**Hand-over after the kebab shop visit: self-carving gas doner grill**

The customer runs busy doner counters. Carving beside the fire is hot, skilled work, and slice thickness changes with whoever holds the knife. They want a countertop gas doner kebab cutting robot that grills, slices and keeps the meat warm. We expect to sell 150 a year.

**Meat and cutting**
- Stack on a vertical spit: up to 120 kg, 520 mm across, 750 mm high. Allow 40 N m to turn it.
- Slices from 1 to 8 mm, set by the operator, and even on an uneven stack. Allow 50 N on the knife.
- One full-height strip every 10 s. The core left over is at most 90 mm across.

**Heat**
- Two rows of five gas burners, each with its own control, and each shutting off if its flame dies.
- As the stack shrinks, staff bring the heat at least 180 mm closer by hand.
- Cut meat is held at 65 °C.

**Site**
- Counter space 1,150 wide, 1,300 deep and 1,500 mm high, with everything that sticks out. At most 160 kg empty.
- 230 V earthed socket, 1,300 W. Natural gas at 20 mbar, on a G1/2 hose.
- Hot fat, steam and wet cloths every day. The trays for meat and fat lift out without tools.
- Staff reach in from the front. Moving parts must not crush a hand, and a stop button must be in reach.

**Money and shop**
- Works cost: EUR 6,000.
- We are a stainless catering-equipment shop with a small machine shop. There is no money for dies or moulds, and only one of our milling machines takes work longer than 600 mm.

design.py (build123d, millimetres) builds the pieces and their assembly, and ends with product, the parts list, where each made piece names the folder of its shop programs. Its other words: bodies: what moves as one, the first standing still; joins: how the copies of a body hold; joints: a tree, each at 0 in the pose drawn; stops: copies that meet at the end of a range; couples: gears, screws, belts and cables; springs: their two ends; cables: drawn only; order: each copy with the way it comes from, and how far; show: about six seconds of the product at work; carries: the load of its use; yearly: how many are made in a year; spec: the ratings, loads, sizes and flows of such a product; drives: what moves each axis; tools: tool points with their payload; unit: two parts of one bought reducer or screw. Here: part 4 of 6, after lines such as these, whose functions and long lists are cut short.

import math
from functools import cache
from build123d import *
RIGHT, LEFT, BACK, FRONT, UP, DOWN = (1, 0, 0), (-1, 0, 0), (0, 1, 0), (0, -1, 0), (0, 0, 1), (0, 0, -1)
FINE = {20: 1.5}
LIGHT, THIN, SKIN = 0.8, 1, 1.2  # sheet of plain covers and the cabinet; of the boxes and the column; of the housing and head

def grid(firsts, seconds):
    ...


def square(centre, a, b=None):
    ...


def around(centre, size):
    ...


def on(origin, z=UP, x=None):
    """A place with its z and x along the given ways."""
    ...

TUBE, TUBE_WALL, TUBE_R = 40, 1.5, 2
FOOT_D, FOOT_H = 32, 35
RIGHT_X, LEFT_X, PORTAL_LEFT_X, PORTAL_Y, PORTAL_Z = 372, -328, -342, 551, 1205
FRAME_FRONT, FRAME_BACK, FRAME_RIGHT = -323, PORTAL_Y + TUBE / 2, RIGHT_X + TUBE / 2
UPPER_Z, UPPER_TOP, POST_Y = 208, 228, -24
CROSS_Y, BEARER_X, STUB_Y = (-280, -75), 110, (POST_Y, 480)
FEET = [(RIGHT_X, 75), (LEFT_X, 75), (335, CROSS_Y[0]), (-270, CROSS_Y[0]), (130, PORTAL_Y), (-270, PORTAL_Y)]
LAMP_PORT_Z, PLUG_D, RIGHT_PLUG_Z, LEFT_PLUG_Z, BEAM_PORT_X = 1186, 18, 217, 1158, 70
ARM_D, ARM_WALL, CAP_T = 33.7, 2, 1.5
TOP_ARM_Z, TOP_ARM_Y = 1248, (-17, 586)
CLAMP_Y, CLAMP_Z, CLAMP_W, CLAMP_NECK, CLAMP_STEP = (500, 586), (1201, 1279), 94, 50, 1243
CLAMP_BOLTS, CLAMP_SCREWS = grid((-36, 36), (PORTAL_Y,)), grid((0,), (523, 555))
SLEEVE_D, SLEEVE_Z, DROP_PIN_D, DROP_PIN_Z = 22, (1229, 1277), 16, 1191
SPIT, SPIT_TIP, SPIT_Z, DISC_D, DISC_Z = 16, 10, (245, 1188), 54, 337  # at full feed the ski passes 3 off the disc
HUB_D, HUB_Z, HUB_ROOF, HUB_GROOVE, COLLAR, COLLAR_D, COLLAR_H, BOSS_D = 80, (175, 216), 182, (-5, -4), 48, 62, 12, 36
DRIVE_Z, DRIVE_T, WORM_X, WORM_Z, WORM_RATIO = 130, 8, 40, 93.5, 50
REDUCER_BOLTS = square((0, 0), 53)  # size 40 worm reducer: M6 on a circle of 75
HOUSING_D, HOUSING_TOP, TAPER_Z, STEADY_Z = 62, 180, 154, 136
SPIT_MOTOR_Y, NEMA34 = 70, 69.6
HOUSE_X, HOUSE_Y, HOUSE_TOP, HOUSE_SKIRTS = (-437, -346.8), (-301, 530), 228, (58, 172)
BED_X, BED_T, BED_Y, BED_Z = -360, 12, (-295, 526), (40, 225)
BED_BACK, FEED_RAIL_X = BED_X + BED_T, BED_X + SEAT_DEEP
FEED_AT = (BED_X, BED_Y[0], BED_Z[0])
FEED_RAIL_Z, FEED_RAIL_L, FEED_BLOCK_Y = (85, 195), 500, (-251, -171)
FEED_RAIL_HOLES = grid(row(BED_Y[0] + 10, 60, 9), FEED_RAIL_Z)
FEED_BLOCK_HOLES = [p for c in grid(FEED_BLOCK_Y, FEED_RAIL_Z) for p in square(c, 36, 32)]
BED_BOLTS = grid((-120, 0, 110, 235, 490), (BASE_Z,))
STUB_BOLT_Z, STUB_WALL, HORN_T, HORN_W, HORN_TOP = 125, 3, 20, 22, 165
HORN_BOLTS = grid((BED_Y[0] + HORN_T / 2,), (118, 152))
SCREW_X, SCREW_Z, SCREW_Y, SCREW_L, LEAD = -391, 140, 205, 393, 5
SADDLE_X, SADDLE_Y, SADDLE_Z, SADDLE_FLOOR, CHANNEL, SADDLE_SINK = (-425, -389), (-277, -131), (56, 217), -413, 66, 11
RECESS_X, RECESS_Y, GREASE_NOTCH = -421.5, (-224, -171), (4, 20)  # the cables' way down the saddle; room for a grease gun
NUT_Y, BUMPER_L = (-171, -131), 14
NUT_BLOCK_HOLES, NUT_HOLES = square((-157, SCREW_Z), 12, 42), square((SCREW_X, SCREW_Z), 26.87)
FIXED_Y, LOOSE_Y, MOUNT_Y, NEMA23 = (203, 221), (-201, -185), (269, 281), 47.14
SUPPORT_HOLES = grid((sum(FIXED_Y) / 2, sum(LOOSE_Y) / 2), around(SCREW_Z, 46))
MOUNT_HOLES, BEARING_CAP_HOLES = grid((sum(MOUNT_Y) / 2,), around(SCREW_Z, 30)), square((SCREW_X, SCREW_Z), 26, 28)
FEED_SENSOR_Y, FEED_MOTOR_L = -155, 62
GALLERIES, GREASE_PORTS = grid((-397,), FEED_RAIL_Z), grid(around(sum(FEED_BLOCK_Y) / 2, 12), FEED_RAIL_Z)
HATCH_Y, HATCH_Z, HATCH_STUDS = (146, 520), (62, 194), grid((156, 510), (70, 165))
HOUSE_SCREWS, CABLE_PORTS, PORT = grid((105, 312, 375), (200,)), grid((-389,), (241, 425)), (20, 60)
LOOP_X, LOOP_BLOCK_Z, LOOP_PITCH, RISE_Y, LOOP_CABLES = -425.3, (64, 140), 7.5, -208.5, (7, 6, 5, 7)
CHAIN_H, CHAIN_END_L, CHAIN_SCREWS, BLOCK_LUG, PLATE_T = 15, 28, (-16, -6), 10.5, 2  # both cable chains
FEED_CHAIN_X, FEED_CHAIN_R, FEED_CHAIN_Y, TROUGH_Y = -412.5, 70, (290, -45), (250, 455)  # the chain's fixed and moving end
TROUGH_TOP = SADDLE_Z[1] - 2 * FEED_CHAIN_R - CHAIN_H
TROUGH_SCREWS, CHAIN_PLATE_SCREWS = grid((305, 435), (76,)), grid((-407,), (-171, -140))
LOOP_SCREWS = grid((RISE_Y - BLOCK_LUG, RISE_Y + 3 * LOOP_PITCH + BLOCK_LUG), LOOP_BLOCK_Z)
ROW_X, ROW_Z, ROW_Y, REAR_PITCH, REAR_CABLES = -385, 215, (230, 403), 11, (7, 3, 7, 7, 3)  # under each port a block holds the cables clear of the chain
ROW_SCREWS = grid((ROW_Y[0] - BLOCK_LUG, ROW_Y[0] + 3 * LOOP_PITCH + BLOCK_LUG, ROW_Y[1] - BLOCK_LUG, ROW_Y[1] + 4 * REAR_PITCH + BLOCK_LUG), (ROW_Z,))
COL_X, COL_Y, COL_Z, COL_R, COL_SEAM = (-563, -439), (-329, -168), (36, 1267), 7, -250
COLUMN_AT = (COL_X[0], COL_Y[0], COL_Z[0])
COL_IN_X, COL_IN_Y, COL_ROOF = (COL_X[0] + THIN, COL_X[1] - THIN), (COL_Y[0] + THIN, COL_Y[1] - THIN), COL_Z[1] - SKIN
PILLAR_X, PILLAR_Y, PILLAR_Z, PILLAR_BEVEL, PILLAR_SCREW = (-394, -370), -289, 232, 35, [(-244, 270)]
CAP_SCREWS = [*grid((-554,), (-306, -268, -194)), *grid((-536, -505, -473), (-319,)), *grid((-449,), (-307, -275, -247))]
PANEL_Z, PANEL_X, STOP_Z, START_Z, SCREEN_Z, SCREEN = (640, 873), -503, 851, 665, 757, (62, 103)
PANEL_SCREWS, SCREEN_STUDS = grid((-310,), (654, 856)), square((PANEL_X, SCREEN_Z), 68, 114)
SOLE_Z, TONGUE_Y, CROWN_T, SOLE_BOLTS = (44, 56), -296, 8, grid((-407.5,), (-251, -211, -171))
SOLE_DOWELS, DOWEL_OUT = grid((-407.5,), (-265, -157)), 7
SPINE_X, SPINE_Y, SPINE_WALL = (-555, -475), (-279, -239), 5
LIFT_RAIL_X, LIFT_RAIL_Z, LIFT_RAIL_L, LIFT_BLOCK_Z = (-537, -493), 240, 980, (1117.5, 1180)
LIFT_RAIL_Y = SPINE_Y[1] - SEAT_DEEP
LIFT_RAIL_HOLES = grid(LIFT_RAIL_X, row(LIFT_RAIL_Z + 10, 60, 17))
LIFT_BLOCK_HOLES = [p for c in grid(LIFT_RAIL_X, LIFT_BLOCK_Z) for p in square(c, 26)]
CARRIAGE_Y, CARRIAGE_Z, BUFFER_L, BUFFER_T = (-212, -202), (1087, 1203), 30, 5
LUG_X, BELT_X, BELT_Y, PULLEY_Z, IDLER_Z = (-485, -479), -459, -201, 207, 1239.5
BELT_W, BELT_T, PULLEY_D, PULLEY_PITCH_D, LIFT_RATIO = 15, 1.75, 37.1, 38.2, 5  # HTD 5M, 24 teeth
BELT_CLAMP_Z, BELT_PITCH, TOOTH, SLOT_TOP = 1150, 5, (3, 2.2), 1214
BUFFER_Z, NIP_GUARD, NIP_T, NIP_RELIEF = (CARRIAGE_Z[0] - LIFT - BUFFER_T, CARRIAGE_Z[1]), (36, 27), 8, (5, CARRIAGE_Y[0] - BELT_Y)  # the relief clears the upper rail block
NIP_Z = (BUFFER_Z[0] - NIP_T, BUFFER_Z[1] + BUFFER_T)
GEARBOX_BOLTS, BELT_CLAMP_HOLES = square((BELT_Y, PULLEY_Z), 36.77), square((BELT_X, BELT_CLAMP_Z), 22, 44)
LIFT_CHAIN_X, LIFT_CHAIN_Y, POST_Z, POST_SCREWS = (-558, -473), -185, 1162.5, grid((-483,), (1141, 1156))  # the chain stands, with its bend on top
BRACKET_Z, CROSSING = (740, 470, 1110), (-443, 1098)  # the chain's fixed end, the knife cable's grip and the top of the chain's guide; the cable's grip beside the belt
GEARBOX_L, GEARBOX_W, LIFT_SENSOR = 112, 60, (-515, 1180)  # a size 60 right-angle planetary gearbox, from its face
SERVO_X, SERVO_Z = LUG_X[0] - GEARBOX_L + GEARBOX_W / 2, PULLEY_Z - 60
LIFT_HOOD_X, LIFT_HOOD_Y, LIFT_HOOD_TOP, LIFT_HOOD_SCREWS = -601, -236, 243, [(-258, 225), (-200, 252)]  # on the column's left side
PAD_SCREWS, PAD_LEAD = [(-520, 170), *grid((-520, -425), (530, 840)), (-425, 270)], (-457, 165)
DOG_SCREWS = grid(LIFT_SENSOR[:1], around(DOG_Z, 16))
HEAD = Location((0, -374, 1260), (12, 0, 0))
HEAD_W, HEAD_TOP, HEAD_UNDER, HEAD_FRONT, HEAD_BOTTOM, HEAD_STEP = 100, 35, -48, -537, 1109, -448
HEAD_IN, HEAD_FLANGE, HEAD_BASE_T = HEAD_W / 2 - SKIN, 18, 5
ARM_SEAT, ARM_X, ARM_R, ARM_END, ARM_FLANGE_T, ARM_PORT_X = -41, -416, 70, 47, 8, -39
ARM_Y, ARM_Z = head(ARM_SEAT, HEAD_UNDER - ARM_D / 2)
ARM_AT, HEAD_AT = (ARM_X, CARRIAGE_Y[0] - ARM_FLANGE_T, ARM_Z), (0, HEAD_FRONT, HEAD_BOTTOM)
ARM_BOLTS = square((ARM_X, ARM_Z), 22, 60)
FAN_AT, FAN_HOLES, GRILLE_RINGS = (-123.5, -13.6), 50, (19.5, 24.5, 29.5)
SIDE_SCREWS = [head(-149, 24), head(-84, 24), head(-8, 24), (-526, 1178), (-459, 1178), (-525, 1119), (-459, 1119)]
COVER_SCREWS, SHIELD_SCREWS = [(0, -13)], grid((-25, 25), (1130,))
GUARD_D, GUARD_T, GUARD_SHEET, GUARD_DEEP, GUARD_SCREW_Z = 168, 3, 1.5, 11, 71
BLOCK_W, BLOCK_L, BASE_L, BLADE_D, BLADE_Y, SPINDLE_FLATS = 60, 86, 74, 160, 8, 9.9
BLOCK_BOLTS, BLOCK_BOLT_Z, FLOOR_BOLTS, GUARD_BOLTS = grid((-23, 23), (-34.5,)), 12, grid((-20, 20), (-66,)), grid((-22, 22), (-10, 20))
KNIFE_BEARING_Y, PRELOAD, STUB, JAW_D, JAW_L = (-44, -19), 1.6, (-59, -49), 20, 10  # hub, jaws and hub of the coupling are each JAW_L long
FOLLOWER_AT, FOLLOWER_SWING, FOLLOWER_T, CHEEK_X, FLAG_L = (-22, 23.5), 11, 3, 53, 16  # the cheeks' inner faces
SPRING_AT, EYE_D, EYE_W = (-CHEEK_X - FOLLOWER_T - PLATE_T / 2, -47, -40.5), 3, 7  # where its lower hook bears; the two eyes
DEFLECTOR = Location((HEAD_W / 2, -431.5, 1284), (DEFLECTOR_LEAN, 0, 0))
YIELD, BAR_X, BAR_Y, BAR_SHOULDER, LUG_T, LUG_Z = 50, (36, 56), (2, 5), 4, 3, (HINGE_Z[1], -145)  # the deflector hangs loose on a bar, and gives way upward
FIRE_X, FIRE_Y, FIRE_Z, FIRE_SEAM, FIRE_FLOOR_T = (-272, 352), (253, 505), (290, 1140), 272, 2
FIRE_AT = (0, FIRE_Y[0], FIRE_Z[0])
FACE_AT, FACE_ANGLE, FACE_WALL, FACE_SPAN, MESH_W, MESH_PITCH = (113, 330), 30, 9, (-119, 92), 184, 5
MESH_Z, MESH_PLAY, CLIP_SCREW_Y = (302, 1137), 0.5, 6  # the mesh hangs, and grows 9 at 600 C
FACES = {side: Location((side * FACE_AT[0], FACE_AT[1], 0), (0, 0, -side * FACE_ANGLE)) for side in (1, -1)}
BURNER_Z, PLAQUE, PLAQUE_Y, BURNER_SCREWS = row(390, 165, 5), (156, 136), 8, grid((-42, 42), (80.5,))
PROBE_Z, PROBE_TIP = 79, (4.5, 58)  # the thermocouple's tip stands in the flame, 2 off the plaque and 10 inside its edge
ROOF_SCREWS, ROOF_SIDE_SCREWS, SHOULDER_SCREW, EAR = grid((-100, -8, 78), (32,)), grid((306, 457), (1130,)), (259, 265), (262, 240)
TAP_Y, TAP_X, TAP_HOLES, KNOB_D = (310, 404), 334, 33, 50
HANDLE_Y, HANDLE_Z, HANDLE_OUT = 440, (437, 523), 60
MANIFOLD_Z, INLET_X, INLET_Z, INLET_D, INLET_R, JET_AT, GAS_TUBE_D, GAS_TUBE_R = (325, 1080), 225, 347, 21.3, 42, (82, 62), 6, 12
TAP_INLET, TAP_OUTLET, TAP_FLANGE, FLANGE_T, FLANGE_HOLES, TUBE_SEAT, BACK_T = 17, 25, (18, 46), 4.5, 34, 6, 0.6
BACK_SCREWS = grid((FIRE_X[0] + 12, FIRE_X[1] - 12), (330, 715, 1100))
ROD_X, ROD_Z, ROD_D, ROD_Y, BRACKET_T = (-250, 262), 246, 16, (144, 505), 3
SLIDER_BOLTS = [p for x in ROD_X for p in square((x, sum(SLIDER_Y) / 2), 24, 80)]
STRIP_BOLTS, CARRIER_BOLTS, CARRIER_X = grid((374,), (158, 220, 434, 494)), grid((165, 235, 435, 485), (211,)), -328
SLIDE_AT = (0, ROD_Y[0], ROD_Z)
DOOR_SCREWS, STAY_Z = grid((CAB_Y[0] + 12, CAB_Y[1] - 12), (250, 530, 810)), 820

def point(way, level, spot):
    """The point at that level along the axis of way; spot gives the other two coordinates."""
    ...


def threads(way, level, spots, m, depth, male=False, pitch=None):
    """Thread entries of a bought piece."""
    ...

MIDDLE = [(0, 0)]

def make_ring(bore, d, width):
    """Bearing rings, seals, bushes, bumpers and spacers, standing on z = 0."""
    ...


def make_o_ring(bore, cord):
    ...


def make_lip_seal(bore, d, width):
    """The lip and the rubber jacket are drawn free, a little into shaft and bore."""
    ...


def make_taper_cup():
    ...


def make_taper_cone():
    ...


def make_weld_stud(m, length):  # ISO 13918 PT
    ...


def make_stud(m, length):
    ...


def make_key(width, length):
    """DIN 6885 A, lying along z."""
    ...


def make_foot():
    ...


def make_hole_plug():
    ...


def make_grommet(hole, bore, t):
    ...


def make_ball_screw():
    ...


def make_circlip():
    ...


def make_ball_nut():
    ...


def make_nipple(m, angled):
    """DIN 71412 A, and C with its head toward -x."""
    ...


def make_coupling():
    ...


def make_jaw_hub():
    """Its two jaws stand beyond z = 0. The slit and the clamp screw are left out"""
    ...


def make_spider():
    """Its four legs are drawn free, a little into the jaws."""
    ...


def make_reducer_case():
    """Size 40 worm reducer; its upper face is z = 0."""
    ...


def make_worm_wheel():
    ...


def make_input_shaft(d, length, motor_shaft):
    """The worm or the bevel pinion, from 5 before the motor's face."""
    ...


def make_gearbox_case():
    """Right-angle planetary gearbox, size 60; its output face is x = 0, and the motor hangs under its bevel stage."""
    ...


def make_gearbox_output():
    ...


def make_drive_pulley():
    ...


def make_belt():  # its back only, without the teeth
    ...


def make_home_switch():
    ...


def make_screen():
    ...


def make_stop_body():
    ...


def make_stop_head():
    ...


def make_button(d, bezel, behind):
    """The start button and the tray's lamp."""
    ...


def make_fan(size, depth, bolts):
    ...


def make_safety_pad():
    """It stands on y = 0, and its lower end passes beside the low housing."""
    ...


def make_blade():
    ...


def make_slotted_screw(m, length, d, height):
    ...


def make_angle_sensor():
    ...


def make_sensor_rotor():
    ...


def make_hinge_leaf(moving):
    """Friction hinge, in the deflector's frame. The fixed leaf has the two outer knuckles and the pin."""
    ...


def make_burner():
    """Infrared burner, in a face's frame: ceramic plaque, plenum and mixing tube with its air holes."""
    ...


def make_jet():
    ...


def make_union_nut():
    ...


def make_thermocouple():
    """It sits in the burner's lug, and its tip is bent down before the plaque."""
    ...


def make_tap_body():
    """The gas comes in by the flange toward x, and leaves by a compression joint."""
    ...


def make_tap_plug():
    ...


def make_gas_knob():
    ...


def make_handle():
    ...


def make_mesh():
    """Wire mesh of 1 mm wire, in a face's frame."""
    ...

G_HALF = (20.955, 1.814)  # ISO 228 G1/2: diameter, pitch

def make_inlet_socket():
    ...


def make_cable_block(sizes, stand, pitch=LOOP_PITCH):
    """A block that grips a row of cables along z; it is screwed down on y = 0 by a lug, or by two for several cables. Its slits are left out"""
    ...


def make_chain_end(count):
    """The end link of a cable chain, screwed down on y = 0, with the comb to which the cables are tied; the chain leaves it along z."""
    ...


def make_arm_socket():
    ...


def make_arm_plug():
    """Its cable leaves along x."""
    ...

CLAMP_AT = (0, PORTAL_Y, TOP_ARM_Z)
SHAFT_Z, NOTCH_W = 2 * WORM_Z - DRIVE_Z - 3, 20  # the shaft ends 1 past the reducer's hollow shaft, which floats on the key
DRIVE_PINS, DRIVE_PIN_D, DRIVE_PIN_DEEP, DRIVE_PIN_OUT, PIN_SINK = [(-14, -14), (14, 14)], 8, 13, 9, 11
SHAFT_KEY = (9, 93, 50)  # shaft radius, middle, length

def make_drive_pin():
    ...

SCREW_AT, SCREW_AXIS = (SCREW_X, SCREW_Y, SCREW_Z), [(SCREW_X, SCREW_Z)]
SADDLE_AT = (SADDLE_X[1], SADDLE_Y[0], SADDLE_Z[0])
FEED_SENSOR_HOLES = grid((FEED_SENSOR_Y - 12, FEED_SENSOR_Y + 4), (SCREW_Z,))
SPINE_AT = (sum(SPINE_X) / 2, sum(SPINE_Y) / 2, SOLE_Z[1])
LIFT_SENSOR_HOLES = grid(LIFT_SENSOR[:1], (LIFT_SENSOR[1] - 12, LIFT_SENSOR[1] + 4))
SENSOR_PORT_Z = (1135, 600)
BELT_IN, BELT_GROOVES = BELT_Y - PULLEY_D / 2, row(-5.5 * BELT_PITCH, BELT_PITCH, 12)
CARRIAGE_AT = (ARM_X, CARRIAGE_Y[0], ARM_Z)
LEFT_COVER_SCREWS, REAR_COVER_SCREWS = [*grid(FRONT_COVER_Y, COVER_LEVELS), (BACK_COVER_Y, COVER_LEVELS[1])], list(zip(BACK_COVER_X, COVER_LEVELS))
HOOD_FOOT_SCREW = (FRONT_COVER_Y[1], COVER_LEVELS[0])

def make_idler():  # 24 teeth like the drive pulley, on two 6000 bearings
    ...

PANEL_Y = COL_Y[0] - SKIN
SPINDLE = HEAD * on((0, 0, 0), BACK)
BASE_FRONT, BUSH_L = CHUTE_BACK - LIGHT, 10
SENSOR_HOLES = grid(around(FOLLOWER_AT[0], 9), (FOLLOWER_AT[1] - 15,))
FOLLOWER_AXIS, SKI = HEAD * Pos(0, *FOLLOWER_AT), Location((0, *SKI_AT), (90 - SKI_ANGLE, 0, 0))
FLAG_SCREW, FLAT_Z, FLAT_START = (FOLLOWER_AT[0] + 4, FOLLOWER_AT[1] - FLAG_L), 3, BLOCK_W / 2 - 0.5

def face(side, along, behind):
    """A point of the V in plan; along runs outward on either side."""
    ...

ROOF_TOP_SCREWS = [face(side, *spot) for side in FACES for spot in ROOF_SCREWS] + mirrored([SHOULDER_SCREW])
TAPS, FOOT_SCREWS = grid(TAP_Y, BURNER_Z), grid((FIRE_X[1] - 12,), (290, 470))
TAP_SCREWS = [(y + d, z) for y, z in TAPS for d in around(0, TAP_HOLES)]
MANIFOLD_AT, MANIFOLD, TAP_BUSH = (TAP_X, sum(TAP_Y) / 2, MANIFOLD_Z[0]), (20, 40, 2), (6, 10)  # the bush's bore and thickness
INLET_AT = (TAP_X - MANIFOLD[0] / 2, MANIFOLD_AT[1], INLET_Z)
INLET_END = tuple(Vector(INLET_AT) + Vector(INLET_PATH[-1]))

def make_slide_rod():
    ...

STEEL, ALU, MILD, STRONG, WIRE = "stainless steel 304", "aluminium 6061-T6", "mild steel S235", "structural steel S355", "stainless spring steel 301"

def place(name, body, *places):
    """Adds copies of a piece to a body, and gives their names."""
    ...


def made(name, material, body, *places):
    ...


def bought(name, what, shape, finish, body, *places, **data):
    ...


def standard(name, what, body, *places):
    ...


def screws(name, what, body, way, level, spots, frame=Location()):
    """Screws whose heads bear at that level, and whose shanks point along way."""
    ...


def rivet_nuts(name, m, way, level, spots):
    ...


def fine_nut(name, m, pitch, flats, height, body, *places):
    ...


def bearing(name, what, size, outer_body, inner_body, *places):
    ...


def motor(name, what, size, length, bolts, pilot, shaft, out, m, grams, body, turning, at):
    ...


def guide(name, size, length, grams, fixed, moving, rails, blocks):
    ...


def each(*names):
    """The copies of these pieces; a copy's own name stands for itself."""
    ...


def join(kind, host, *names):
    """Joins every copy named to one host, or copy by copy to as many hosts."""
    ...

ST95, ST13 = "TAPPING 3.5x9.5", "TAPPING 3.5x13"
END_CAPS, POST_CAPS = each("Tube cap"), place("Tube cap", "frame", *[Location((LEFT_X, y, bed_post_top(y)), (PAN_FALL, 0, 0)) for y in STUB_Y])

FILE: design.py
rivet_nuts("Bed nut", 8, RIGHT, BED_BACK, BED_BOLTS + grid(STUB_Y, (STUB_BOLT_Z,)))
rivet_nuts("Clamp nut", 8, DOWN, PORTAL_Z + TUBE / 2, CLAMP_BOLTS)
rivet_nuts("Strip nut", 6, DOWN, UPPER_TOP, STRIP_BOLTS)
rivet_nuts("Stay nut", 6, RIGHT, PORTAL_LEFT_X - TUBE / 2, [(PORTAL_Y, STAY_Z)])
bought("Foot", "machine foot 32 x 35 with M10 stud", (make_foot,), "black plastic", "frame", *[(x, y, 0) for x, y in FEET], material="PA6", grams=55, threads=threads(UP, FOOT_H, MIDDLE, 10, 25, True))
bought("Hole plug", "stainless hole plug 18 with spring fingers", (make_hole_plug,), "stainless steel", "frame", on((FRAME_RIGHT, PORTAL_Y, RIGHT_PLUG_Z), RIGHT), on((PORTAL_LEFT_X + TUBE / 2, PORTAL_Y, LEFT_PLUG_Z), RIGHT), flexible=True)
join("weld", "Right rail", "Front cross tube", "Middle cross tube", "Rear cross tube", "Front post", "Right post", "Tube cap-1", "Tube cap-2")
join("weld", "Left rail", "Front cross tube", "Middle cross tube", "Rear cross tube", "Front bed post", "Rear bed post", "Bed horn")
join("weld", "Front cross tube", "Bed horn")
join("weld", "Rear cross tube", "Bearer", "Left post", "Tube cap-3")
join("weld", "Middle cross tube", "Bearer")
join("weld", "Bearer", "Drive post")
join("weld", "Drive plate", "Drive post")
join("weld", "Upper rail", "Front post", "Right post")
join("weld", "Portal beam", "Left post", "Right post")
join("weld", "Front bed post", POST_CAPS[0])
join("weld", "Rear bed post", POST_CAPS[1])
join("weld", "Pan ledge-1", *POST_CAPS, "Left post")
join("weld", "Cross ledge", "Pan ledge")
join("weld", "Pan ledge-2", "Front post", "Right post")
for host, nuts in (("Right rail", ["Foot nut-1"]), ("Left rail", ["Foot nut-2", *each("Bed nut")[:-2]]), ("Front cross tube", ["Foot nut-3", "Foot nut-4"]), ("Rear cross tube", ["Foot nut-5", "Foot nut-6"]),
                   ("Front bed post", ["Bed nut-6"]), ("Rear bed post", ["Bed nut-7"]), ("Portal beam", ["Clamp nut"]), ("Upper rail", ["Strip nut"]), ("Left post", ["Stay nut"])):
    join("crimp", host, *nuts)  # a rivet nut's head and its bulge behind the wall are left out
join("snap", "Right post", "Hole plug-1")
join("snap", "Left post", "Hole plug-2")

# Spit and its drive
REDUCER, SPIT_MOTOR_AT = "worm gearbox reducer size 40, 50:1, hollow shaft 18, 40 N m", on((WORM_X, SPIT_MOTOR_Y, WORM_Z), FRONT)
made("Bearing housing", STEEL, "frame", (0, 0, DRIVE_Z + DRIVE_T))
made("Spit shaft", STEEL, "spit", (0, 0, SHAFT_Z))
made("Spit hub", STEEL, "spit", (0, 0, HUB_Z[1]))
made("Spit collar", STEEL, "spit", (0, 0, HUB_Z[1]))
made("Spit bar", STEEL, "spit", (0, 0, SPIT_Z[0]))
made("Spit disc", STEEL, "spit", (0, 0, DISC_Z))
bought("Taper bearing outer ring", "tapered roller bearing 30204 J2, bore 20, 31 kN", (make_taper_cup,), "ground steel", "frame", (0, 0, TAPER_Z), material="bearing steel", grams=40)
bought("Taper bearing inner ring", "tapered roller bearing 30204 J2, bore 20, 31 kN", (make_taper_cone,), "ground steel", "spit", (0, 0, TAPER_Z), material="bearing steel", grams=80)
bearing("Steady bearing", "BEARING 6004", (20, 42, 12), "frame", "spit", (0, 0, STEADY_Z))
bought("Spit seal", "rotary shaft seal 25 x 47 x 7, FKM", (make_lip_seal, 25, 47, 7), "black rubber", "frame", (0, 0, HOUSING_TOP - 7), material="rubber FKM", grams=15)
bought("Reducer case", REDUCER, (make_reducer_case,), "grey paint", "frame", (0, 0, DRIVE_Z), material="aluminium", grams=1450,
       threads=threads(DOWN, 0, REDUCER_BOLTS, 6, 12) + threads(FRONT, SPIT_MOTOR_Y, square((WORM_X, WORM_Z - DRIVE_Z), NEMA34), 5, 12))
bought("Worm wheel", REDUCER, (make_worm_wheel,), "bronze", "spit", (0, 0, DRIVE_Z), grams=580)
bought("Worm", REDUCER, (make_input_shaft, 22, 110, 14), "ground steel", "spit worm", SPIT_MOTOR_AT, material="steel", grams=270)
motor("Spit motor", "closed-loop stepper motor NEMA 34 with encoder, 48 V 4 A, 4.5 N m", 86, 100, NEMA34, 73, 14, 30, 5, 2500, "frame", "spit worm", SPIT_MOTOR_AT)
bought("Reducer key", f"parallel key DIN 6885 A 6 x 6 x {SHAFT_KEY[2]}", (make_key, 6, SHAFT_KEY[2]), "bright steel", "spit", (SHAFT_KEY[0] - 3.5, 0, SHAFT_KEY[1]), material="steel")
bought("Shaft washer", "end washer 6.6 x 28 x 3", (make_ring, 6.6, 28, 3), "stainless steel", "spit", (0, 0, SHAFT_Z - 3))
screws("Shaft screw", "ISO4762 M6x16", "spit", UP, SHAFT_Z - 3, MIDDLE)
screws("Reducer screw", "ISO4762 M6x25", "frame", DOWN, DRIVE_Z + DRIVE_T + 8, REDUCER_BOLTS)
screws("Spit motor screw", "ISO4762 M5x16", "frame", FRONT, SPIT_MOTOR_Y + 6, square((WORM_X, WORM_Z), NEMA34))
bought("Drive pin", "locating pin 8 m6 x 22 with a round nose, stainless", (make_drive_pin,), "stainless steel", "spit", *[(*spot, HUB_Z[1] - DRIVE_PIN_DEEP) for spot in DRIVE_PINS])
join("press", "Bearing housing", "Taper bearing outer ring", "Steady bearing outer ring", "Spit seal")
join("press", "Spit shaft", "Taper bearing inner ring", "Steady bearing inner ring")
join("press", "Spit hub", "Drive pin")
join("weld", "Spit bar", "Spit collar", "Spit disc")
join("rests", "Spit shaft", "Spit hub")
join("rests", "Spit hub", "Spit collar")

# Top arm
made("Top clamp", ALU, "frame", CLAMP_AT)
made("Top arm", STEEL, "frame", (0, 0, TOP_ARM_Z))
made("Arm cap", STEEL, "frame", on((0, TOP_ARM_Y[0], TOP_ARM_Z), FRONT), on((0, TOP_ARM_Y[1], TOP_ARM_Z), BACK))
made("Pin sleeve", STEEL, "frame", (0, 0, SLEEVE_Z[0]))
made("Drop pin", STEEL, "frame", (0, 0, DROP_PIN_Z))
bought("Spit bush", "wrapped plain bush 10 x 12 x 20, stainless back with a PTFE lining, 280 C", (make_ring, 10.05, 12.06, 20), "stainless steel", "frame", (0, 0, DROP_PIN_Z))
screws("Clamp washer", "ISO7089 M8", "frame", DOWN, CLAMP_STEP, CLAMP_BOLTS)
screws("Clamp bolt", "ISO4762 M8x30", "frame", DOWN, CLAMP_STEP + 1.6, CLAMP_BOLTS)
screws("Clamp screw", "ISO4762 M8x16", "frame", DOWN, TOP_ARM_Z + ARM_D / 2 + 16, CLAMP_SCREWS)
join("weld", "Top arm", "Arm cap-1", "Arm cap-2", "Pin sleeve")
join("press", "Drop pin", "Spit bush")
join("rests", "Pin sleeve", "Drop pin")


# Feed axis
def on_screw(y, way=BACK):
    return on((SCREW_X, y, SCREW_Z), way)


BALL_SCREW = "ball screw and nut 16 x 5, thread 393 long, 13.5 kN"
made("Feed bed", ALU, "frame", FEED_AT)
made("Saddle", ALU, "column", SADDLE_AT)
made("Nut block", ALU, "column", SCREW_AT)
made("Fixed support", ALU, "frame", SCREW_AT)
made("Loose support", ALU, "frame", SCREW_AT)
made("Motor mount", ALU, "frame", SCREW_AT)
made("Bearing cap", STEEL, "frame", on_screw(FIXED_Y[1]))
for name in ("Housing cover", "Housing front", "Housing end", "Feed hatch", "Chain trough"):
    made(name, STEEL, "frame", FEED_AT)
made("Chain plate", STEEL, "column", SADDLE_AT)
guide("Feed", 20, FEED_RAIL_L, (1105, 300), "frame", "column", [on((FEED_RAIL_X, BED_Y[0], z), LEFT) for z in FEED_RAIL_Z], [on((FEED_RAIL_X, y, z), LEFT) for z in FEED_RAIL_Z for y in FEED_BLOCK_Y])
bought("Ball screw", BALL_SCREW, (make_ball_screw,), "bright steel", "feed screw", on_screw(SCREW_Y, FRONT), material="bearing steel", grams=640,
       threads=threads(UP, 0, MIDDLE, 16, SCREW_L, True, LEAD) + threads(UP, -36, MIDDLE, 12, 16, True, 1))
bought("Ball nut", BALL_SCREW, (make_ball_nut,), "grey steel", "column", on_screw(NUT_Y[1], FRONT), material="bearing steel", grams=220,
       threads=threads(UP, -10, MIDDLE, 16, 50, pitch=LEAD) + threads(RIGHT, -20, [(0, -5)], 6, 7))
bought("Nut nipple", "grease nipple DIN 71412 A, M6", (make_nipple, 6, False), "stainless steel", "column", on((SCREW_X - 20, NUT_Y[1] + 5, SCREW_Z), LEFT), threads=threads(DOWN, 0, MIDDLE, 6, 5.5, True))
bought("Rail nipple", "grease nipple DIN 71412 C, M10", (make_nipple, 10, True), "stainless steel", "column",  # the upper one is turned down, toward the hatch
       *[on((x, SADDLE_Y[1], z), BACK, way) for (x, z), way in zip(GALLERIES, (RIGHT, (1, 0, 1)))], threads=threads(DOWN, 0, MIDDLE, 10, 5.5, True))
bearing("Thrust bearing", "angular contact ball bearing 7001, 12 x 28 x 8, matched in pairs", (12, 28, 8), "frame", "feed screw", on_screw(SCREW_Y), on_screw(SCREW_Y + 8))
bearing("Loose bearing", "BEARING 6000", (10, 26, 8), "frame", "feed screw", on_screw(SCREW_Y - SCREW_L, FRONT))
bought("Circlip", "circlip DIN 471 10 x 1", (make_circlip,), "blackened steel", "feed screw", on_screw(SCREW_Y - SCREW_L - 8, FRONT), material="spring steel", flexible=True)
bought("Screw spacer", "spacer ring 12 x 16 x 6", (make_ring, 12.05, 16, 6), "bright steel", "feed screw", on_screw(FIXED_Y[1]), material="steel")
fine_nut("Screw lock nut", 12, 1, 17, 8, "feed screw", on_screw(FIXED_Y[1] + 6))
bought("Coupling", "clamp coupling 25 x 30, bores 10 and 8", (make_coupling,), "aluminium", "feed screw", on_screw(SCREW_Y + 36), grams=30)
bought("Feed bumper", "ring buffer 18 x 28 x 14", (make_ring, 18, 28, BUMPER_L), "black rubber", "frame", on_screw(LOOSE_Y[1]), on_screw(FIXED_Y[0], FRONT), material="rubber NBR")
motor("Feed motor", "closed-loop stepper motor NEMA 23 with encoder, 48 V 2 A, 0.45 N m", 57, FEED_MOTOR_L, NEMA23, 38.1, 8, 24, 4, 560, "frame", "feed screw", on_screw(MOUNT_Y[1], FRONT))
bought("Home switch", "inductive proximity switch 8 x 8 x 40, 24 V, 2 mm on all metals", (make_home_switch,), "yellow plastic", "frame", on((BED_X, FEED_SENSOR_Y, SCREW_Z), LEFT), material="PBT-GF30", grams=10)
screws("Feed switch screw", "ISO4762 M3x12", "frame", RIGHT, BED_X - 4.5, FEED_SENSOR_HOLES)
screws("Feed rail screw", "ISO4762 M5x18", "frame", RIGHT, FEED_RAIL_X - 9, FEED_RAIL_HOLES)
screws("Bed screw", "ISO7380 M8x25", "frame", RIGHT, BED_X, BED_BOLTS + HORN_BOLTS + grid(STUB_Y, (STUB_BOLT_Z,)))
screws("Support screw", "ISO4762 M5x20", "frame", LEFT, BED_BACK, SUPPORT_HOLES + MOUNT_HOLES)
screws("Bearing cap screw", "ISO4762 M4x12", "frame", FRONT, FIXED_Y[1] + 4, BEARING_CAP_HOLES)
screws("Feed motor screw", "ISO4762 M4x16", "frame", FRONT, MOUNT_Y[1] + 6, square(SCREW_AXIS[0], NEMA23))
screws("Ball nut screw", "ISO4762 M5x20", "column", FRONT, NUT_Y[1] + 10, NUT_HOLES)
screws("Saddle screw", "ISO4762 M5x30", "column", RIGHT, SADDLE_X[0] + SADDLE_SINK, FEED_BLOCK_HOLES)
screws("Nut block screw", "ISO4762 M5x22", "column", RIGHT, SADDLE_X[0], NUT_BLOCK_HOLES)
bought("Hatch stud", "weld stud M4 x 8, ISO 13918 PT, stainless", (make_weld_stud, 4, 8), "stainless steel", "frame", *[on((HOUSE_X[0], *spot), LEFT) for spot in HATCH_STUDS], threads=threads(UP, 1, MIDDLE, 4, 7, True))
bought("Hatch washer", "heavy washer DIN 7349 M4, stainless", (make_ring, 4.3, 12, 1.6), "stainless steel", "frame", *[on((HOUSE_X[0] - SKIN, *spot), LEFT) for spot in HATCH_STUDS])
screws("Hatch nut", "ISO4032 M4", "frame", RIGHT, HOUSE_X[0] - SKIN - 1.6, HATCH_STUDS)
for name, y, sizes, pitch in (("Front port block", ROW_Y[0], LOOP_CABLES, LOOP_PITCH), ("Rear port block", ROW_Y[1], REAR_CABLES, REAR_PITCH)):
    bought(name, f"slit cable block, {len(sizes)} ways, on a stand-off, screwed on", (make_cable_block, sizes, BED_X - ROW_X, pitch), "black plastic", "frame", on((BED_X, y, ROW_Z), UP, BACK), material="PA6")
screws("Port block screw", "ISO4762 M3x12", "frame", RIGHT, BED_X - 4, ROW_SCREWS)
screws("Housing screw", "ISO7380 M4x10", "frame", LEFT, HOUSE_X[1], HOUSE_SCREWS)

screws("Trough screw", "ISO7380 M4x10", "frame", RIGHT, BED_X - PLATE_T, TROUGH_SCREWS)
screws("Chain plate screw", "ISO7380 M4x10", "column", DOWN, SADDLE_Z[1] + PLATE_T, CHAIN_PLATE_SCREWS)
join("weld", "Housing cover", "Housing front", "Housing end", "Hatch stud")
join("glue", "Loose support", "Feed bumper-1")
join("glue", "Fixed support", "Feed bumper-2")
join("snap", "Ball screw", "Circlip")
join("clamp", "Coupling", "Ball screw", "Feed motor rotor")


# Column
def on_idler(x, way=RIGHT):
    return on((x, BELT_Y, IDLER_Z), way)


def on_panel(z, depth=0, way=FRONT):
    return on((PANEL_X, PANEL_Y + depth, z), way)


GEARBOX, GEARBOX_AT, SERVO_AT = "right-angle planetary gearbox size 60, one stage, 5:1, 112 long behind its face", (LUG_X[0], BELT_Y, PULLEY_Z), on((SERVO_X, BELT_Y, SERVO_Z), UP, FRONT)
STOP = "emergency stop button 22 mm, 33 mm head, twist release, 2 NC"
made("Column sole", STRONG, "column", COLUMN_AT)
made("Column crown", MILD, "column", COLUMN_AT)
made("Spine", MILD, "column", SPINE_AT)
made("Gearbox lug", MILD, "column", GEARBOX_AT)
made("Idler lug", MILD, "column", (LUG_X[0], BELT_Y, IDLER_Z))
made("Nip guard", MILD, "column", *[(LUG_X[1], BELT_Y, z) for z in NIP_Z])
made("Lift buffer", "rubber NBR", "column", *[(LUG_X[0] + BUFFER_L / 2, sum(CARRIAGE_Y) / 2, z) for z in BUFFER_Z])
for name in ("Column front", "Column back", "Column cap", "Control panel", "Lift hood"):
    made(name, STEEL, "column", COLUMN_AT)
made("Pillar floor", STEEL, "column", COLUMN_AT)
made("Cable shoe", MILD, "column", COLUMN_AT)
made("Chain bracket", MILD, "column", *[(*SPINE_AT[:2], z) for z in BRACKET_Z])
made("Chain guide", MILD, "column", (LIFT_CHAIN_X[0], LIFT_CHAIN_Y, BRACKET_Z[0]))
made("Idler spacer", STEEL, "column", on_idler(LUG_X[1] + 2))
made("Bearing spacer", STEEL, "column", on_idler(BELT_X - 2))
made("Carriage", ALU, "arm", CARRIAGE_AT)
made("Home dog", STEEL, "arm", CARRIAGE_AT)
made("Chain post", STEEL, "arm", CARRIAGE_AT)
made("Belt block", ALU, "arm", (BELT_X, BELT_IN, BELT_CLAMP_Z))
made("Belt clamp", ALU, "arm", (BELT_X, BELT_IN - BELT_T - 6, BELT_CLAMP_Z))
guide("Lift", 15, LIFT_RAIL_L, (1420, 180), "column", "arm", [on((x, LIFT_RAIL_Y, LIFT_RAIL_Z), BACK, UP) for x in LIFT_RAIL_X], [on((x, LIFT_RAIL_Y, z), BACK, UP) for x, z in grid(LIFT_RAIL_X, LIFT_BLOCK_Z)])
bought("Gearbox case", GEARBOX, (make_gearbox_case,), "aluminium", "column", GEARBOX_AT, grams=1250,
       threads=threads(LEFT, 0, square((0, 0), 36.77), 5, 10) + threads(UP, SERVO_Z - PULLEY_Z, square((SERVO_X - LUG_X[0], 0), 49.5), 4, 12))
bought("Gearbox output", GEARBOX, (make_gearbox_output,), "bright steel", "lift pulley", GEARBOX_AT, material="steel", grams=350)
bought("Gearbox pinion", GEARBOX, (make_input_shaft, 20, 52.8, 14), "bright steel", "lift pinion", SERVO_AT, material="steel", grams=90)
motor("Lift motor", "servo motor 60 mm with encoder and 24 V holding brake, 48 V 200 W, 0.64 N m", 60, 110, 49.5, 50, 14, 30, 4, 1300, "column", "lift pinion", SERVO_AT)
bought("Drive pulley", "timing pulley HTD 5M, 24 teeth, 15 mm belt, bore 14, keyway", (make_drive_pulley,), "aluminium", "lift pulley", on((BELT_X, BELT_Y, PULLEY_Z), RIGHT), grams=60,
       threads=threads(LEFT, 13.5, [(0, -14)], 5, 6.5))
bought("Idler", "toothed idler pulley HTD 5M, 24 teeth, 15 mm belt, with seats for two 6000 bearings", (make_idler,), "aluminium", "idler", on_idler(BELT_X))
bought("Lift belt", "timing belt HTD 5M, 15 wide, steel cord, by the metre, cut to 437 teeth", (make_belt,), "black rubber", "column", (BELT_X, BELT_Y, PULLEY_Z), material="rubber", grams=130, flexible=True)
bearing("Idler bearing", "BEARING 6000", (10, 26, 8), "idler", "column", on_idler(BELT_X - 10), on_idler(BELT_X + 2))
bought("Idler shim", "shim ring 10 x 14 x 2", (make_ring, 10.2, 14, 2), "bright steel", "column", on_idler(BELT_X + 10), material="steel")
standard("Idler axle", "ISO7380 M10x55", "column", on_idler(BELT_X + 12))
standard("Idler washer", "ISO7089 M10", "column", on_idler(LUG_X[1]), on_idler(LUG_X[0], LEFT))
standard("Idler nut", "ISO7040 M10", "column", on_idler(LUG_X[0] - 2, LEFT))
place("Home switch", "column", on((LIFT_SENSOR[0], SPINE_Y[1], LIFT_SENSOR[1]), BACK, UP))
FEED_CHAIN_ENDS = {"frame": on((FEED_CHAIN_X, FEED_CHAIN_Y[0], TROUGH_TOP), BACK, LEFT), "column": on((FEED_CHAIN_X, FEED_CHAIN_Y[1], SADDLE_Z[1]), BACK, RIGHT)}
LIFT_CHAIN_ENDS = {"column": on((LIFT_CHAIN_X[0], LIFT_CHAIN_Y, BRACKET_Z[0]), UP, FRONT), "arm": on((LIFT_CHAIN_X[1], LIFT_CHAIN_Y, POST_Z), UP, BACK)}
for name, what, ways, ends in (("Feed chain end", "cable chain 36.5 x 15, radius 70, 560 long: end link with comb", len(LOOP_CABLES), FEED_CHAIN_ENDS),
                                ("Lift chain end", "cable chain 16 x 15, radius 35, 545 long: end link with comb", 1, LIFT_CHAIN_ENDS)):
    for body, at in ends.items():
        bought(name, what, (make_chain_end, ways), "black plastic", body, at, material="PA6-GF30")
        screws("Chain screw", "ISO7380 M3x6", body, FRONT, 2.5, grid((0,), CHAIN_SCREWS), at)
bought("Loop block", "slit cable block, 4 ways, screwed on", (make_cable_block, LOOP_CABLES, RECESS_X - LOOP_X), "black plastic", "column", *[on((RECESS_X, RISE_Y, z), UP, BACK) for z in LOOP_BLOCK_Z], material="PA6")
screws("Loop screw", "ISO7380 M3x10", "column", RIGHT, RECESS_X - 4, LOOP_SCREWS)
for body, at, screw, size in (("column", on((LIFT_CHAIN_X[0], LIFT_CHAIN_Y, BRACKET_Z[1] - CHAIN_END_L / 2), UP, FRONT), "Cable block screw", "ISO7380 M3x6"),
                              ("arm", on((CROSSING[0], CARRIAGE_Y[1], CROSSING[1]), RIGHT, DOWN), "Carriage block screw", "ISO7380 M3x10")):
    bought("Cable block", "slit cable block for one cable of 7, screwed on", (make_cable_block, LOOP_CABLES[3:], CHAIN_H / 2), "black plastic", body, at, material="PA6")
    screws(screw, size, body, FRONT, 4, [(-BLOCK_LUG, 0)], at)
bought("Spine grommet", "rubber grommet for a 12 hole, bore 9", (make_grommet, 12, 9, SPINE_WALL), "black rubber", "column",
       *[on((LIFT_SENSOR[0], y, z), way) for y, z, way in zip(SPINE_Y[::-1], SENSOR_PORT_Z, (FRONT, BACK))], material="rubber NBR")
bought("Safety pad", "pressure-sensitive safety bumper with a stainless skin, made to size, trips at 30 N, yields 10, 2 NC, 24 V", (make_safety_pad,), "stainless steel", "column", (0, COL_Y[1], 0),
       material="foam", grams=600, threads=threads(BACK, 0, PAD_SCREWS, 4, 6))
bought("Pad grommet", "rubber grommet for an 8 hole, bore 4", (make_grommet, 8, 4, THIN), "black rubber", "column", on(point(BACK, COL_Y[1], PAD_LEAD), FRONT), material="rubber NBR")
bought("Screen", "touch screen 4.3 inch, serial, 24 V 3 W", (make_screen,), "#14161c plastic", "column", on_panel(SCREEN_Z), material="PC", grams=130)
bought("Screen stud", "weld stud M3 x 8, stainless", (make_stud, 3, 8), "stainless steel", "column", *[on((x, COL_Y[0], z), BACK) for x, z in SCREEN_STUDS], threads=threads(UP, 0, MIDDLE, 3, 8, True))
standard("Screen nut", "ISO4032 M3", "column", *[on((x, COL_Y[0] + 4, z), BACK) for x, z in SCREEN_STUDS])
bought("Stop body", STOP, (make_stop_body,), "yellow plastic", "column", on_panel(STOP_Z), material="PA6", grams=35, threads=threads(DOWN, 0, MIDDLE, 22, 14, True, 1))
bought("Stop head", STOP, (make_stop_head,), "red plastic", "stop button", on_panel(STOP_Z), material="PA6", grams=12)
fine_nut("Stop nut", 22, 1, 26, 3, "column", on_panel(STOP_Z, SKIN, BACK))
bought("Start button", "stainless push button 16 mm, 2 NO, 24 V", (make_button, 16, 18, 24), "chrome", "column", on_panel(START_Z), material="stainless steel", grams=15, threads=threads(DOWN, 0, MIDDLE, 16, 12, True, 1))
fine_nut("Start nut", 16, 1, 19, 3, "column", on_panel(START_Z, SKIN, BACK))
screws("Sole bolt", "ISO4762 M8x30", "column", UP, SOLE_Z[0], SOLE_BOLTS)
standard("Sole dowel", "ISO2338 6x16", "column", *[(*spot, SOLE_Z[1] + DOWEL_OUT - 16) for spot in SOLE_DOWELS])
screws("Lift rail screw", "ISO4762 M4x16", "column", FRONT, LIFT_RAIL_Y + 9.7, LIFT_RAIL_HOLES)
screws("Lift switch screw", "ISO4762 M3x10", "column", FRONT, SPINE_Y[1] + 4.5, LIFT_SENSOR_HOLES)
screws("Gearbox screw", "ISO4762 M5x12", "column", LEFT, LUG_X[1], GEARBOX_BOLTS)
screws("Lift motor screw", "ISO4762 M4x16", "column", UP, SERVO_Z - 6, square((SERVO_X, BELT_Y), 49.5))
screws("Pulley set screw", "ISO4026 M5x6", "lift pulley", FRONT, BELT_Y + 13, [(BELT_X - 14, PULLEY_Z)])
screws("Carriage screw", "ISO4762 M4x14", "arm", FRONT, CARRIAGE_Y[1], LIFT_BLOCK_HOLES)
screws("Belt clamp screw", "ISO4762 M4x25", "arm", FRONT, CARRIAGE_Y[1], BELT_CLAMP_HOLES)
screws("Dog screw", "ISO4762 M4x20", "arm", FRONT, CARRIAGE_Y[1], DOG_SCREWS)
screws("Post screw", "ISO7380 M4x10", "arm", FRONT, CARRIAGE_Y[1] + PLATE_T, POST_SCREWS)
screws("Pillar screw", "TAPPING 3.5x6.5", "column", LEFT, PILLAR_X[1], PILLAR_SCREW)
screws("Column screw", "ISO7380 M4x8", "column", RIGHT, COL_X[0], [spot for spot in LEFT_COVER_SCREWS if spot != HOOD_FOOT_SCREW])
screws("Column screw", "ISO7380 M4x8", "column", FRONT, COL_Y[1], REAR_COVER_SCREWS)
screws("Hood foot screw", "ISO7380 M4x8", "column", RIGHT, COL_X[0] - LIGHT, [HOOD_FOOT_SCREW])
screws("Lift hood screw", "TAPPING 3.5x6.5", "column", RIGHT, COL_X[0] - LIGHT, LIFT_HOOD_SCREWS)
screws("Pad screw", "ISO7380 M4x6", "column", BACK, COL_IN_Y[1], PAD_SCREWS)
screws("Cap screw", "ISO7380 M4x8", "column", DOWN, COL_Z[1], CAP_SCREWS)
screws("Panel screw", ST95, "column", RIGHT, COL_X[0] - SKIN, PANEL_SCREWS)
screws("Panel screw", ST95, "column", LEFT, COL_X[1] + SKIN, PANEL_SCREWS)
join("weld", "Spine", "Column sole", "Column crown", "Gearbox lug", "Idler lug", "Chain bracket")
join("weld", "Column sole", "Cable shoe")
join("weld", "Chain guide", "Chain bracket-1", "Chain bracket-3")
join("press", "Column sole", "Sole dowel")
join("weld", "Gearbox lug", "Nip guard-1")
join("weld", "Idler lug", "Nip guard-2")
join("glue", "Nip guard", "Lift buffer")
join("press", "Idler", "Idler bearing outer ring")
join("weld", "Column back", "Column cap")
join("weld", "Control panel", "Screen stud")

# Arm and head
SENSOR, HINGE = "magnetic angle sensor with return spring, 20 degrees, hollow shaft 8, two-wire 4 to 20 mA, 24 V, 125 C", "torque hinge 50 long, stainless, weld-on, 1 N m"
SENSOR_AT, JAWS_Y = FOLLOWER_AXIS * on((BLOCK_W / 2, 0, 0), RIGHT, DOWN), (STUB[0], STUB[0] - JAW_L)
ARM_SOCKET = on((ARM_X, CARRIAGE_Y[0], ARM_Z), BACK, DOWN)
made("Knife arm", STEEL, "arm", ARM_AT)
made("Arm flange", STEEL, "arm", ARM_AT)
place("Arm cap", "arm", on((ARM_END, ARM_Y, ARM_Z), RIGHT))
for name, material in (("Head base", STEEL), ("Chute", STEEL), ("Spindle block", ALU), ("Guard plate", STEEL), ("Guard band", STEEL), ("Guard face", STEEL), ("Guard lug", STEEL)):
    made(name, material, "arm", HEAD)
for name in ("Head cover", "Head floor", "Head shield"):
    made(name, STEEL, "arm", HEAD_AT)
made("Head left side", STEEL, "arm", Pos(-HEAD_W / 2, 0, 0) * Pos(HEAD_AT))
made("Head right side", STEEL, "arm", Pos(HEAD_IN, 0, 0) * Pos(HEAD_AT))
made("Spindle", STEEL, "knife", SPINDLE)
made("Bearing sleeve", ALU, "arm", SPINDLE)
made("Race spacer", ALU, "arm", SPINDLE)
made("Follower shaft", STEEL, "follower", FOLLOWER_AXIS * on((0, 0, 0), RIGHT, UP))
made("Follower", STEEL, "follower", HEAD)
made("Shaft flag", STEEL, "follower", HEAD)
made("Spring eye", STEEL, "arm", HEAD)
made("Follower spring", WIRE, "arm", HEAD * Pos(SPRING_AT))
made("Deflector bar", STEEL, "deflector", DEFLECTOR)
made("Deflector", STEEL, "deflector rise", DEFLECTOR)
made("Deflector lug", STEEL, "deflector rise", *[DEFLECTOR * Pos(0, 0, z) for z in LUG_Z])
motor("Knife motor", "brushless motor 57 mm with Hall sensors, 48 V 150 W, 4000 rpm, 0.35 N m", 57, 70, NEMA23, 38.1, 8, 22, 4, 800, "arm", "knife", SPINDLE * Pos(0, 0, -BLOCK_L))
bought("Knife hub", "clamp hub of a jaw coupling 20, bore 8, 5 N m", (make_jaw_hub,), "aluminium", "knife", SPINDLE * on((0, 0, JAWS_Y[0]), DOWN), SPINDLE * on((0, 0, JAWS_Y[1])), grams=9)
bought("Spider", "spider of a jaw coupling 20, 92 Shore A", (make_spider,), "red rubber", "knife", SPINDLE * Pos(0, 0, JAWS_Y[1]), material="TPU")
bearing("Knife bearing", "BEARING 6002", (15, 32, 9), "arm", "knife", *[SPINDLE * Pos(0, 0, y) for y in KNIFE_BEARING_Y])
bought("Preload ring", "ORING 27x2", (make_o_ring, 27, 2), "black rubber", "arm", SPINDLE * Pos(0, 0, KNIFE_BEARING_Y[0] - PRELOAD / 2), material="rubber FKM")  # squeezed 20%, it holds the outer rings against the shoulder
bought("Knife seal", "rotary shaft seal 15 x 28 x 7, food-grade FKM", (make_lip_seal, 15, 28, 7), "black rubber", "arm", SPINDLE * Pos(0, 0, -7), material="rubber FKM", grams=6)
bought("Blade", "circular doner blade 160 x 2, hardened and ground stainless steel 420, 55 HRC", (make_blade,), "polished stainless steel", "knife", SPINDLE * Pos(0, 0, BLADE_Y), material="stainless steel 420")
bought("Blade screw", "flat-head blade screw M6 x 12, head 26, stainless", (make_slotted_screw, 6, 12, 26, 2.5), "stainless steel", "knife", SPINDLE * Pos(0, 0, BLADE_Y + 2), threads=threads(DOWN, 0, MIDDLE, 6, 12, True))
bought("Guard screw", "slotted thumb screw M5 x 7, head 20, stainless", (make_slotted_screw, 5, 7, 20, 8), "stainless steel", "arm", HEAD * on((0, 0, GUARD_SCREW_Z), FRONT), threads=threads(DOWN, 0, MIDDLE, 5, 7, True))
bought("Angle sensor", SENSOR, (make_angle_sensor,), "black plastic", "arm", SENSOR_AT, material="PBT-GF30", grams=14)
bought("Sensor rotor", SENSOR, (make_sensor_rotor,), "black plastic", "follower", SENSOR_AT * Rot(0, 0, 90), material="PBT-GF30", grams=3)
bought("Follower bush", "wrapped plain bush 8 x 10 x 10, stainless back with a PTFE lining", (make_ring, 8, 10.06, BUSH_L), "stainless steel", "arm",
       *[FOLLOWER_AXIS * on((x, 0, 0), RIGHT) for x in (-BLOCK_W / 2, BLOCK_W / 2 - BUSH_L - 1)])
bought("Follower washer", "thrust washer 8.1 x 14 x 2.8, PTFE", (make_ring, 8.1, 14, 2.8), "white plastic", "arm", *[FOLLOWER_AXIS * on((side * HEAD_W / 2, 0, 0), (side, 0, 0)) for side in (-1, 1)], material="PTFE")
bought("Head fan", "axial fan 60 x 60 x 15, 24 V 2 W", (make_fan, 60, 15, FAN_HOLES), "black plastic", "arm", HEAD * on((HEAD_IN, *FAN_AT), LEFT), material="PBT-GF30", grams=40)
bought("Hinge fixed leaf", HINGE, (make_hinge_leaf, False), "stainless steel", "arm", DEFLECTOR)
bought("Hinge moving leaf", HINGE, (make_hinge_leaf, True), "stainless steel", "deflector", DEFLECTOR)
bought("Arm socket", "hybrid socket M16, 3 + 12 poles, keyed, with M20 x 1.5 thread, 48 V 12 A", (make_arm_socket,), "nickel", "arm", ARM_SOCKET, material="brass", grams=25,
       threads=threads(DOWN, 0, MIDDLE, 20, 8, True, FINE[20]) + threads(UP, 4, MIDDLE, 16, 10, True, 0.75))
bought("Arm plug", "angled hybrid plug M16, 3 + 12 poles, keyed, 48 V 12 A", (make_arm_plug,), "nickel", "arm", ARM_SOCKET, material="brass", grams=35, threads=threads(UP, 4, MIDDLE, 16, 10, pitch=0.75))
bought("Arm grommet", "rubber cable sleeve 13 x 16.4 x 7", (make_ring, 13, 16.4, 7), "black rubber", "arm", HEAD * Pos(ARM_PORT_X, ARM_SEAT, HEAD_UNDER - 4), material="rubber NBR")
screws("Arm bolt", "ISO4762 M6x16", "arm", BACK, ARM_AT[1], ARM_BOLTS)
screws("Block bolt", "ISO4762 M6x60", "arm", DOWN, BLOCK_BOLT_Z, BLOCK_BOLTS, HEAD)
screws("Floor bolt", "ISO4762 M6x16", "arm", UP, HEAD_UNDER - SKIN, FLOOR_BOLTS, HEAD)
screws("Knife motor screw", "ISO4762 M4x14", "arm", BACK, -BLOCK_L - 6, square((0, 0), NEMA23), HEAD)
screws("Guard plate screw", "ISO7380 M4x10", "arm", FRONT, GUARD_T, GUARD_BOLTS, HEAD)
screws("Sensor screw", "ISO4762 M3x16", "arm", LEFT, BLOCK_W / 2 + 10, SENSOR_HOLES, HEAD)
screws("Flag screw", "ISO7380 M4x6", "follower", RIGHT, -CHEEK_X - FOLLOWER_T - PLATE_T, [FLAG_SCREW], HEAD)
screws("Head cover screw", "ISO7380 M4x8", "arm", DOWN, HEAD_TOP, COVER_SCREWS, HEAD)
screws("Head side screw", "TAPPING 3.5x6.5", "arm", RIGHT, -HEAD_W / 2, SIDE_SCREWS)
screws("Head side screw", "TAPPING 3.5x6.5", "arm", LEFT, HEAD_W / 2, SIDE_SCREWS)
screws("Head fan screw", "ISO7380 M4x20", "arm", LEFT, HEAD_W / 2, square(FAN_AT, FAN_HOLES), HEAD)
standard("Head fan nut", "ISO4032 M4", "arm", *[HEAD * on((HEAD_IN - 15, *spot), LEFT) for spot in square(FAN_AT, FAN_HOLES)])
screws("Shield screw", ST95, "arm", FRONT, HEAD_STEP + SKIN, SHIELD_SCREWS)
join("weld", "Knife arm", "Arm flange", "Arm cap-3", "Head base", "Spring eye")
join("weld", "Head base", "Chute")
join("press", "Spindle", "Knife bearing inner ring")
join("clamp", "Knife hub-1", "Spindle")
join("clamp", "Knife hub-2", "Knife motor rotor")
join("press", "Spider", "Knife hub")
join("press", "Spindle block", "Knife seal", "Follower bush")
join("weld", "Guard band", "Guard face", "Guard lug")
join("weld", "Follower shaft", "Shaft flag")
join("press", "Knife arm", "Arm grommet")
join("weld", "Head right side", "Hinge fixed leaf")  # spot welds
join("weld", "Deflector bar", "Hinge moving leaf")
join("weld", "Deflector", "Deflector lug")

# Burner box; wall, side and floor are spot welded
TAP, PLUNGER = "flanged gas plug valve with flame failure device, outlet M10 x 1 for 6 mm tube, 8 mm spindle, 5 kW", "index plunger M12 x 1.5, pin 6, with spring, stainless"
BURNER = "ceramic infrared gas burner 156 x 136, 3.25 kW, with its flame probe"
BURNERS = [FACES[side] * Pos(0, 0, z) for side in FACES for z in BURNER_Z]
TAPS_AT = [on((FIRE_X[1] - THIN, y, z), RIGHT, BACK if y == TAP_Y[0] else FRONT) for y, z in TAPS]
for name in ("Right burner wall", "Left burner wall", "Centre strip", "Tap panel", "Burner side", "Burner back", "Burner roof", "Burner floor", "Lock plate"):
    made(name, STEEL, "burners", FIRE_AT)
made("Screen hanger", STEEL, "burners", *FACES.values())
made("Screen foot", STEEL, "burners", *[at * Pos(0, y, FIRE_Z[0] + up) for y, up in ((-MESH_PLAY, 1), (2 + MESH_PLAY + THIN, 0)) for at in FACES.values()])
made("Screen clip", STEEL, "burners", *[at * Pos(0, 0, FIRE_Z[0]) for at in FACES.values()])
made("Handle plate", STEEL, "burners", (FIRE_X[1] - THIN, HANDLE_Y, sum(HANDLE_Z) / 2))
made("Manifold", STEEL, "burners", MANIFOLD_AT)
made("Manifold cap", STEEL, "burners", *[(*MANIFOLD_AT[:2], z) for z in (MANIFOLD_Z[0] - 3, MANIFOLD_Z[1])])
made("Inlet pipe", STEEL, "burners", INLET_AT)
made("Pipe stay", STEEL, "burners", *[(INLET_X, y, FIRE_Z[0]) for _, y in SLIDER_BOLTS[4:6]])
made("Tap bush", STEEL, "burners", *[at * on((TAP_INLET, 0, -17), LEFT, UP) for at in TAPS_AT])
made("Short gas tube", "copper", "burners", *[(TAP_X, TAP_Y[0] - TAP_OUTLET + TUBE_SEAT, z) for z in BURNER_Z])
made("Long gas tube", "copper", "burners", *[(TAP_X, TAP_Y[1] + TAP_OUTLET - TUBE_SEAT, z) for z in BURNER_Z])
bought("Mesh", "heat-resistant wire mesh, stainless, 5 mm pitch, cut to 184 x 835", (make_mesh,), "#a9a7a3 paint", "burners", *[at * Pos(0, 0, MESH_Z[0]) for at in FACES.values()], material="stainless steel", grams=385)
bought("Burner", BURNER, (make_burner,), "#6b6763 ceramic", "burners", *BURNERS, material="ceramic", grams=750,
       threads=threads(BACK, FACE_WALL + THIN, BURNER_SCREWS, 4, 4) + threads(BACK, FACE_WALL + THIN, [(0, PROBE_Z)], 6, 4) + threads(LEFT, JET_AT[0] - 20, [(JET_AT[1], 0)], 10, 8, pitch=1))
bought("Jet", "gas jet 1.3 mm in its holder, M10 x 1", (make_jet,), "brass", "burners", *[at * on((JET_AT[0] - 20, JET_AT[1], 0), RIGHT) for at in BURNERS],
       threads=threads(DOWN, 0, MIDDLE, 10, 8, True, 1) + threads(DOWN, 20, MIDDLE, 10, 10, True, 1))
bought("Thermocouple", BURNER, (make_thermocouple,), "copper", "burners", *[at * on((0, FACE_WALL + THIN + 4, PROBE_Z), BACK) for at in BURNERS],
       threads=threads(DOWN, 0, MIDDLE, 6, 4, True))
bought("Tap body", TAP, (make_tap_body,), "aluminium", "burners", *TAPS_AT, grams=115,
       threads=threads(RIGHT, -TAP_OUTLET, [(0, -17)], 10, 8, True, 1) + threads(DOWN, 0, grid(around(0, TAP_HOLES), (0,)), 4, 4))
for k, at in enumerate(TAPS_AT, 1):
    bought("Tap plug", TAP, (make_tap_plug,), "brass", f"tap {k}", at, grams=25)
    bought("Gas knob", "gas tap knob 50 with a steel spring clip, D shaft 8", (make_gas_knob,), "black plastic", f"tap {k}", at, material="bakelite", grams=30)
bought("Union nut", "union nut M10 x 1 with olive, for 6 mm tube", (make_union_nut,), "brass", "burners", *[at * on((-TAP_OUTLET, 0, -17), LEFT) for at in TAPS_AT],
       *[at * on((*JET_AT, 0), RIGHT) for at in BURNERS], threads=threads(DOWN, 0, MIDDLE, 10, 7, pitch=1))
bought("Tap seal", "ORING 7x1.5", (make_o_ring, 7, 1.5), "black rubber", "burners", *[at * on((TAP_INLET - 0.575, 0, -17), RIGHT) for at in TAPS_AT], material="rubber FKM")
bought("Inlet socket", "weld socket G1/2, stainless", (make_inlet_socket,), "stainless steel", "burners", on(INLET_END, BACK), threads=threads(DOWN, 22, MIDDLE, G_HALF[0], 15, pitch=G_HALF[1]))
bought("Handle", "bridge handle 86, M6", (make_handle,), "black plastic", "burners", on((FIRE_X[1], HANDLE_Y, sum(HANDLE_Z) / 2), RIGHT, UP), material="bakelite", grams=60,
       threads=threads(UP, 0, grid(around(0, HANDLE_Z[1] - HANDLE_Z[0]), (0,)), 6, 14))
for at in BURNERS:
    screws("Burner screw", "ISO7380 M4x6", "burners", BACK, FACE_WALL, BURNER_SCREWS, at)
for at in TAPS_AT:
    screws("Flange screw", "ISO4762 M4x10", "burners", RIGHT, TAP_INLET - FLANGE_T, grid(around(0, FLANGE_HOLES), (-17,)), at)
screws("Tap screw", "ISO7380 M4x6", "burners", LEFT, FIRE_X[1], TAP_SCREWS)
screws("Handle screw", "ISO7380 M6x16", "burners", RIGHT, FIRE_X[1] - THIN - 3, grid((HANDLE_Y,), HANDLE_Z))
screws("Roof screw", "TAPPING 3.5x6.5", "burners", DOWN, FIRE_Z[1], ROOF_TOP_SCREWS)
screws("Roof screw", "TAPPING 3.5x6.5", "burners", LEFT, FIRE_X[1] + THIN, ROOF_SIDE_SCREWS)
screws("Roof screw", "TAPPING 3.5x6.5", "burners", RIGHT, FIRE_X[0] - THIN, ROOF_SIDE_SCREWS)
screws("Back screw", ST95, "burners", FRONT, FIRE_Y[1] - THIN + BACK_T, BACK_SCREWS)
screws("Foot screw", ST13, "burners", UP, FIRE_Z[0] - FIRE_FLOOR_T - 3, FOOT_SCREWS)

screws("Clip screw", "TAPPING 3.5x6.5", "burners", UP, FIRE_Z[0] - FIRE_FLOOR_T - THIN, [face(side, 0, CLIP_SCREW_Y) for side in FACES])
join("weld", "Right burner wall", "Burner floor", "Centre strip")
join("weld", "Left burner wall", "Burner floor", "Centre strip", "Burner side")
join("weld", "Burner floor", "Burner side", "Lock plate")
join("weld", "Screen hanger", "Mesh")
join("weld", "Screen clip-1", "Screen foot-1")
join("weld", "Screen clip-2", "Screen foot-2")
join("weld", "Burner floor", "Screen foot-3", "Screen foot-4")
join("weld", "Manifold", "Manifold cap", "Inlet pipe", "Tap bush")
join("weld", "Inlet pipe", "Inlet socket", "Pipe stay")
join("press", "Tap plug", "Gas knob")  # the spring clip in the knob grips the shaft
for nut, tube in zip(each("Union nut"), each("Short gas tube", "Long gas tube") * 2):
    join("crimp", tube, nut)  # the nut draws an olive into the tube

# Burner slide
made("Notch strip", STEEL, "frame", SLIDE_AT)
made("Rod carrier", STEEL, "frame", SLIDE_AT)
for name, x in zip(("Left bracket", "Right bracket"), ROD_X):
    made(name, STEEL, "frame", *[(x, y, ROD_Z) for y in (ROD_Y[0] - BRACKET_T, ROD_Y[1])])
made("Carrier spacer", ALU, "frame", *[on((HOUSE_X[1], y, z), RIGHT) for y, z in CARRIER_BOLTS])
bought("Slide rod", "hardened and ground stainless shaft 16 h6 x 361, both ends tapped M6", (make_slide_rod,), "ground steel", "frame", *[on((x, ROD_Y[0], ROD_Z), BACK) for x in ROD_X], material="stainless steel 420",
       threads=threads(UP, 0, MIDDLE, 6, 15) + threads(DOWN, ROD_Y[1] - ROD_Y[0], MIDDLE, 6, 15))
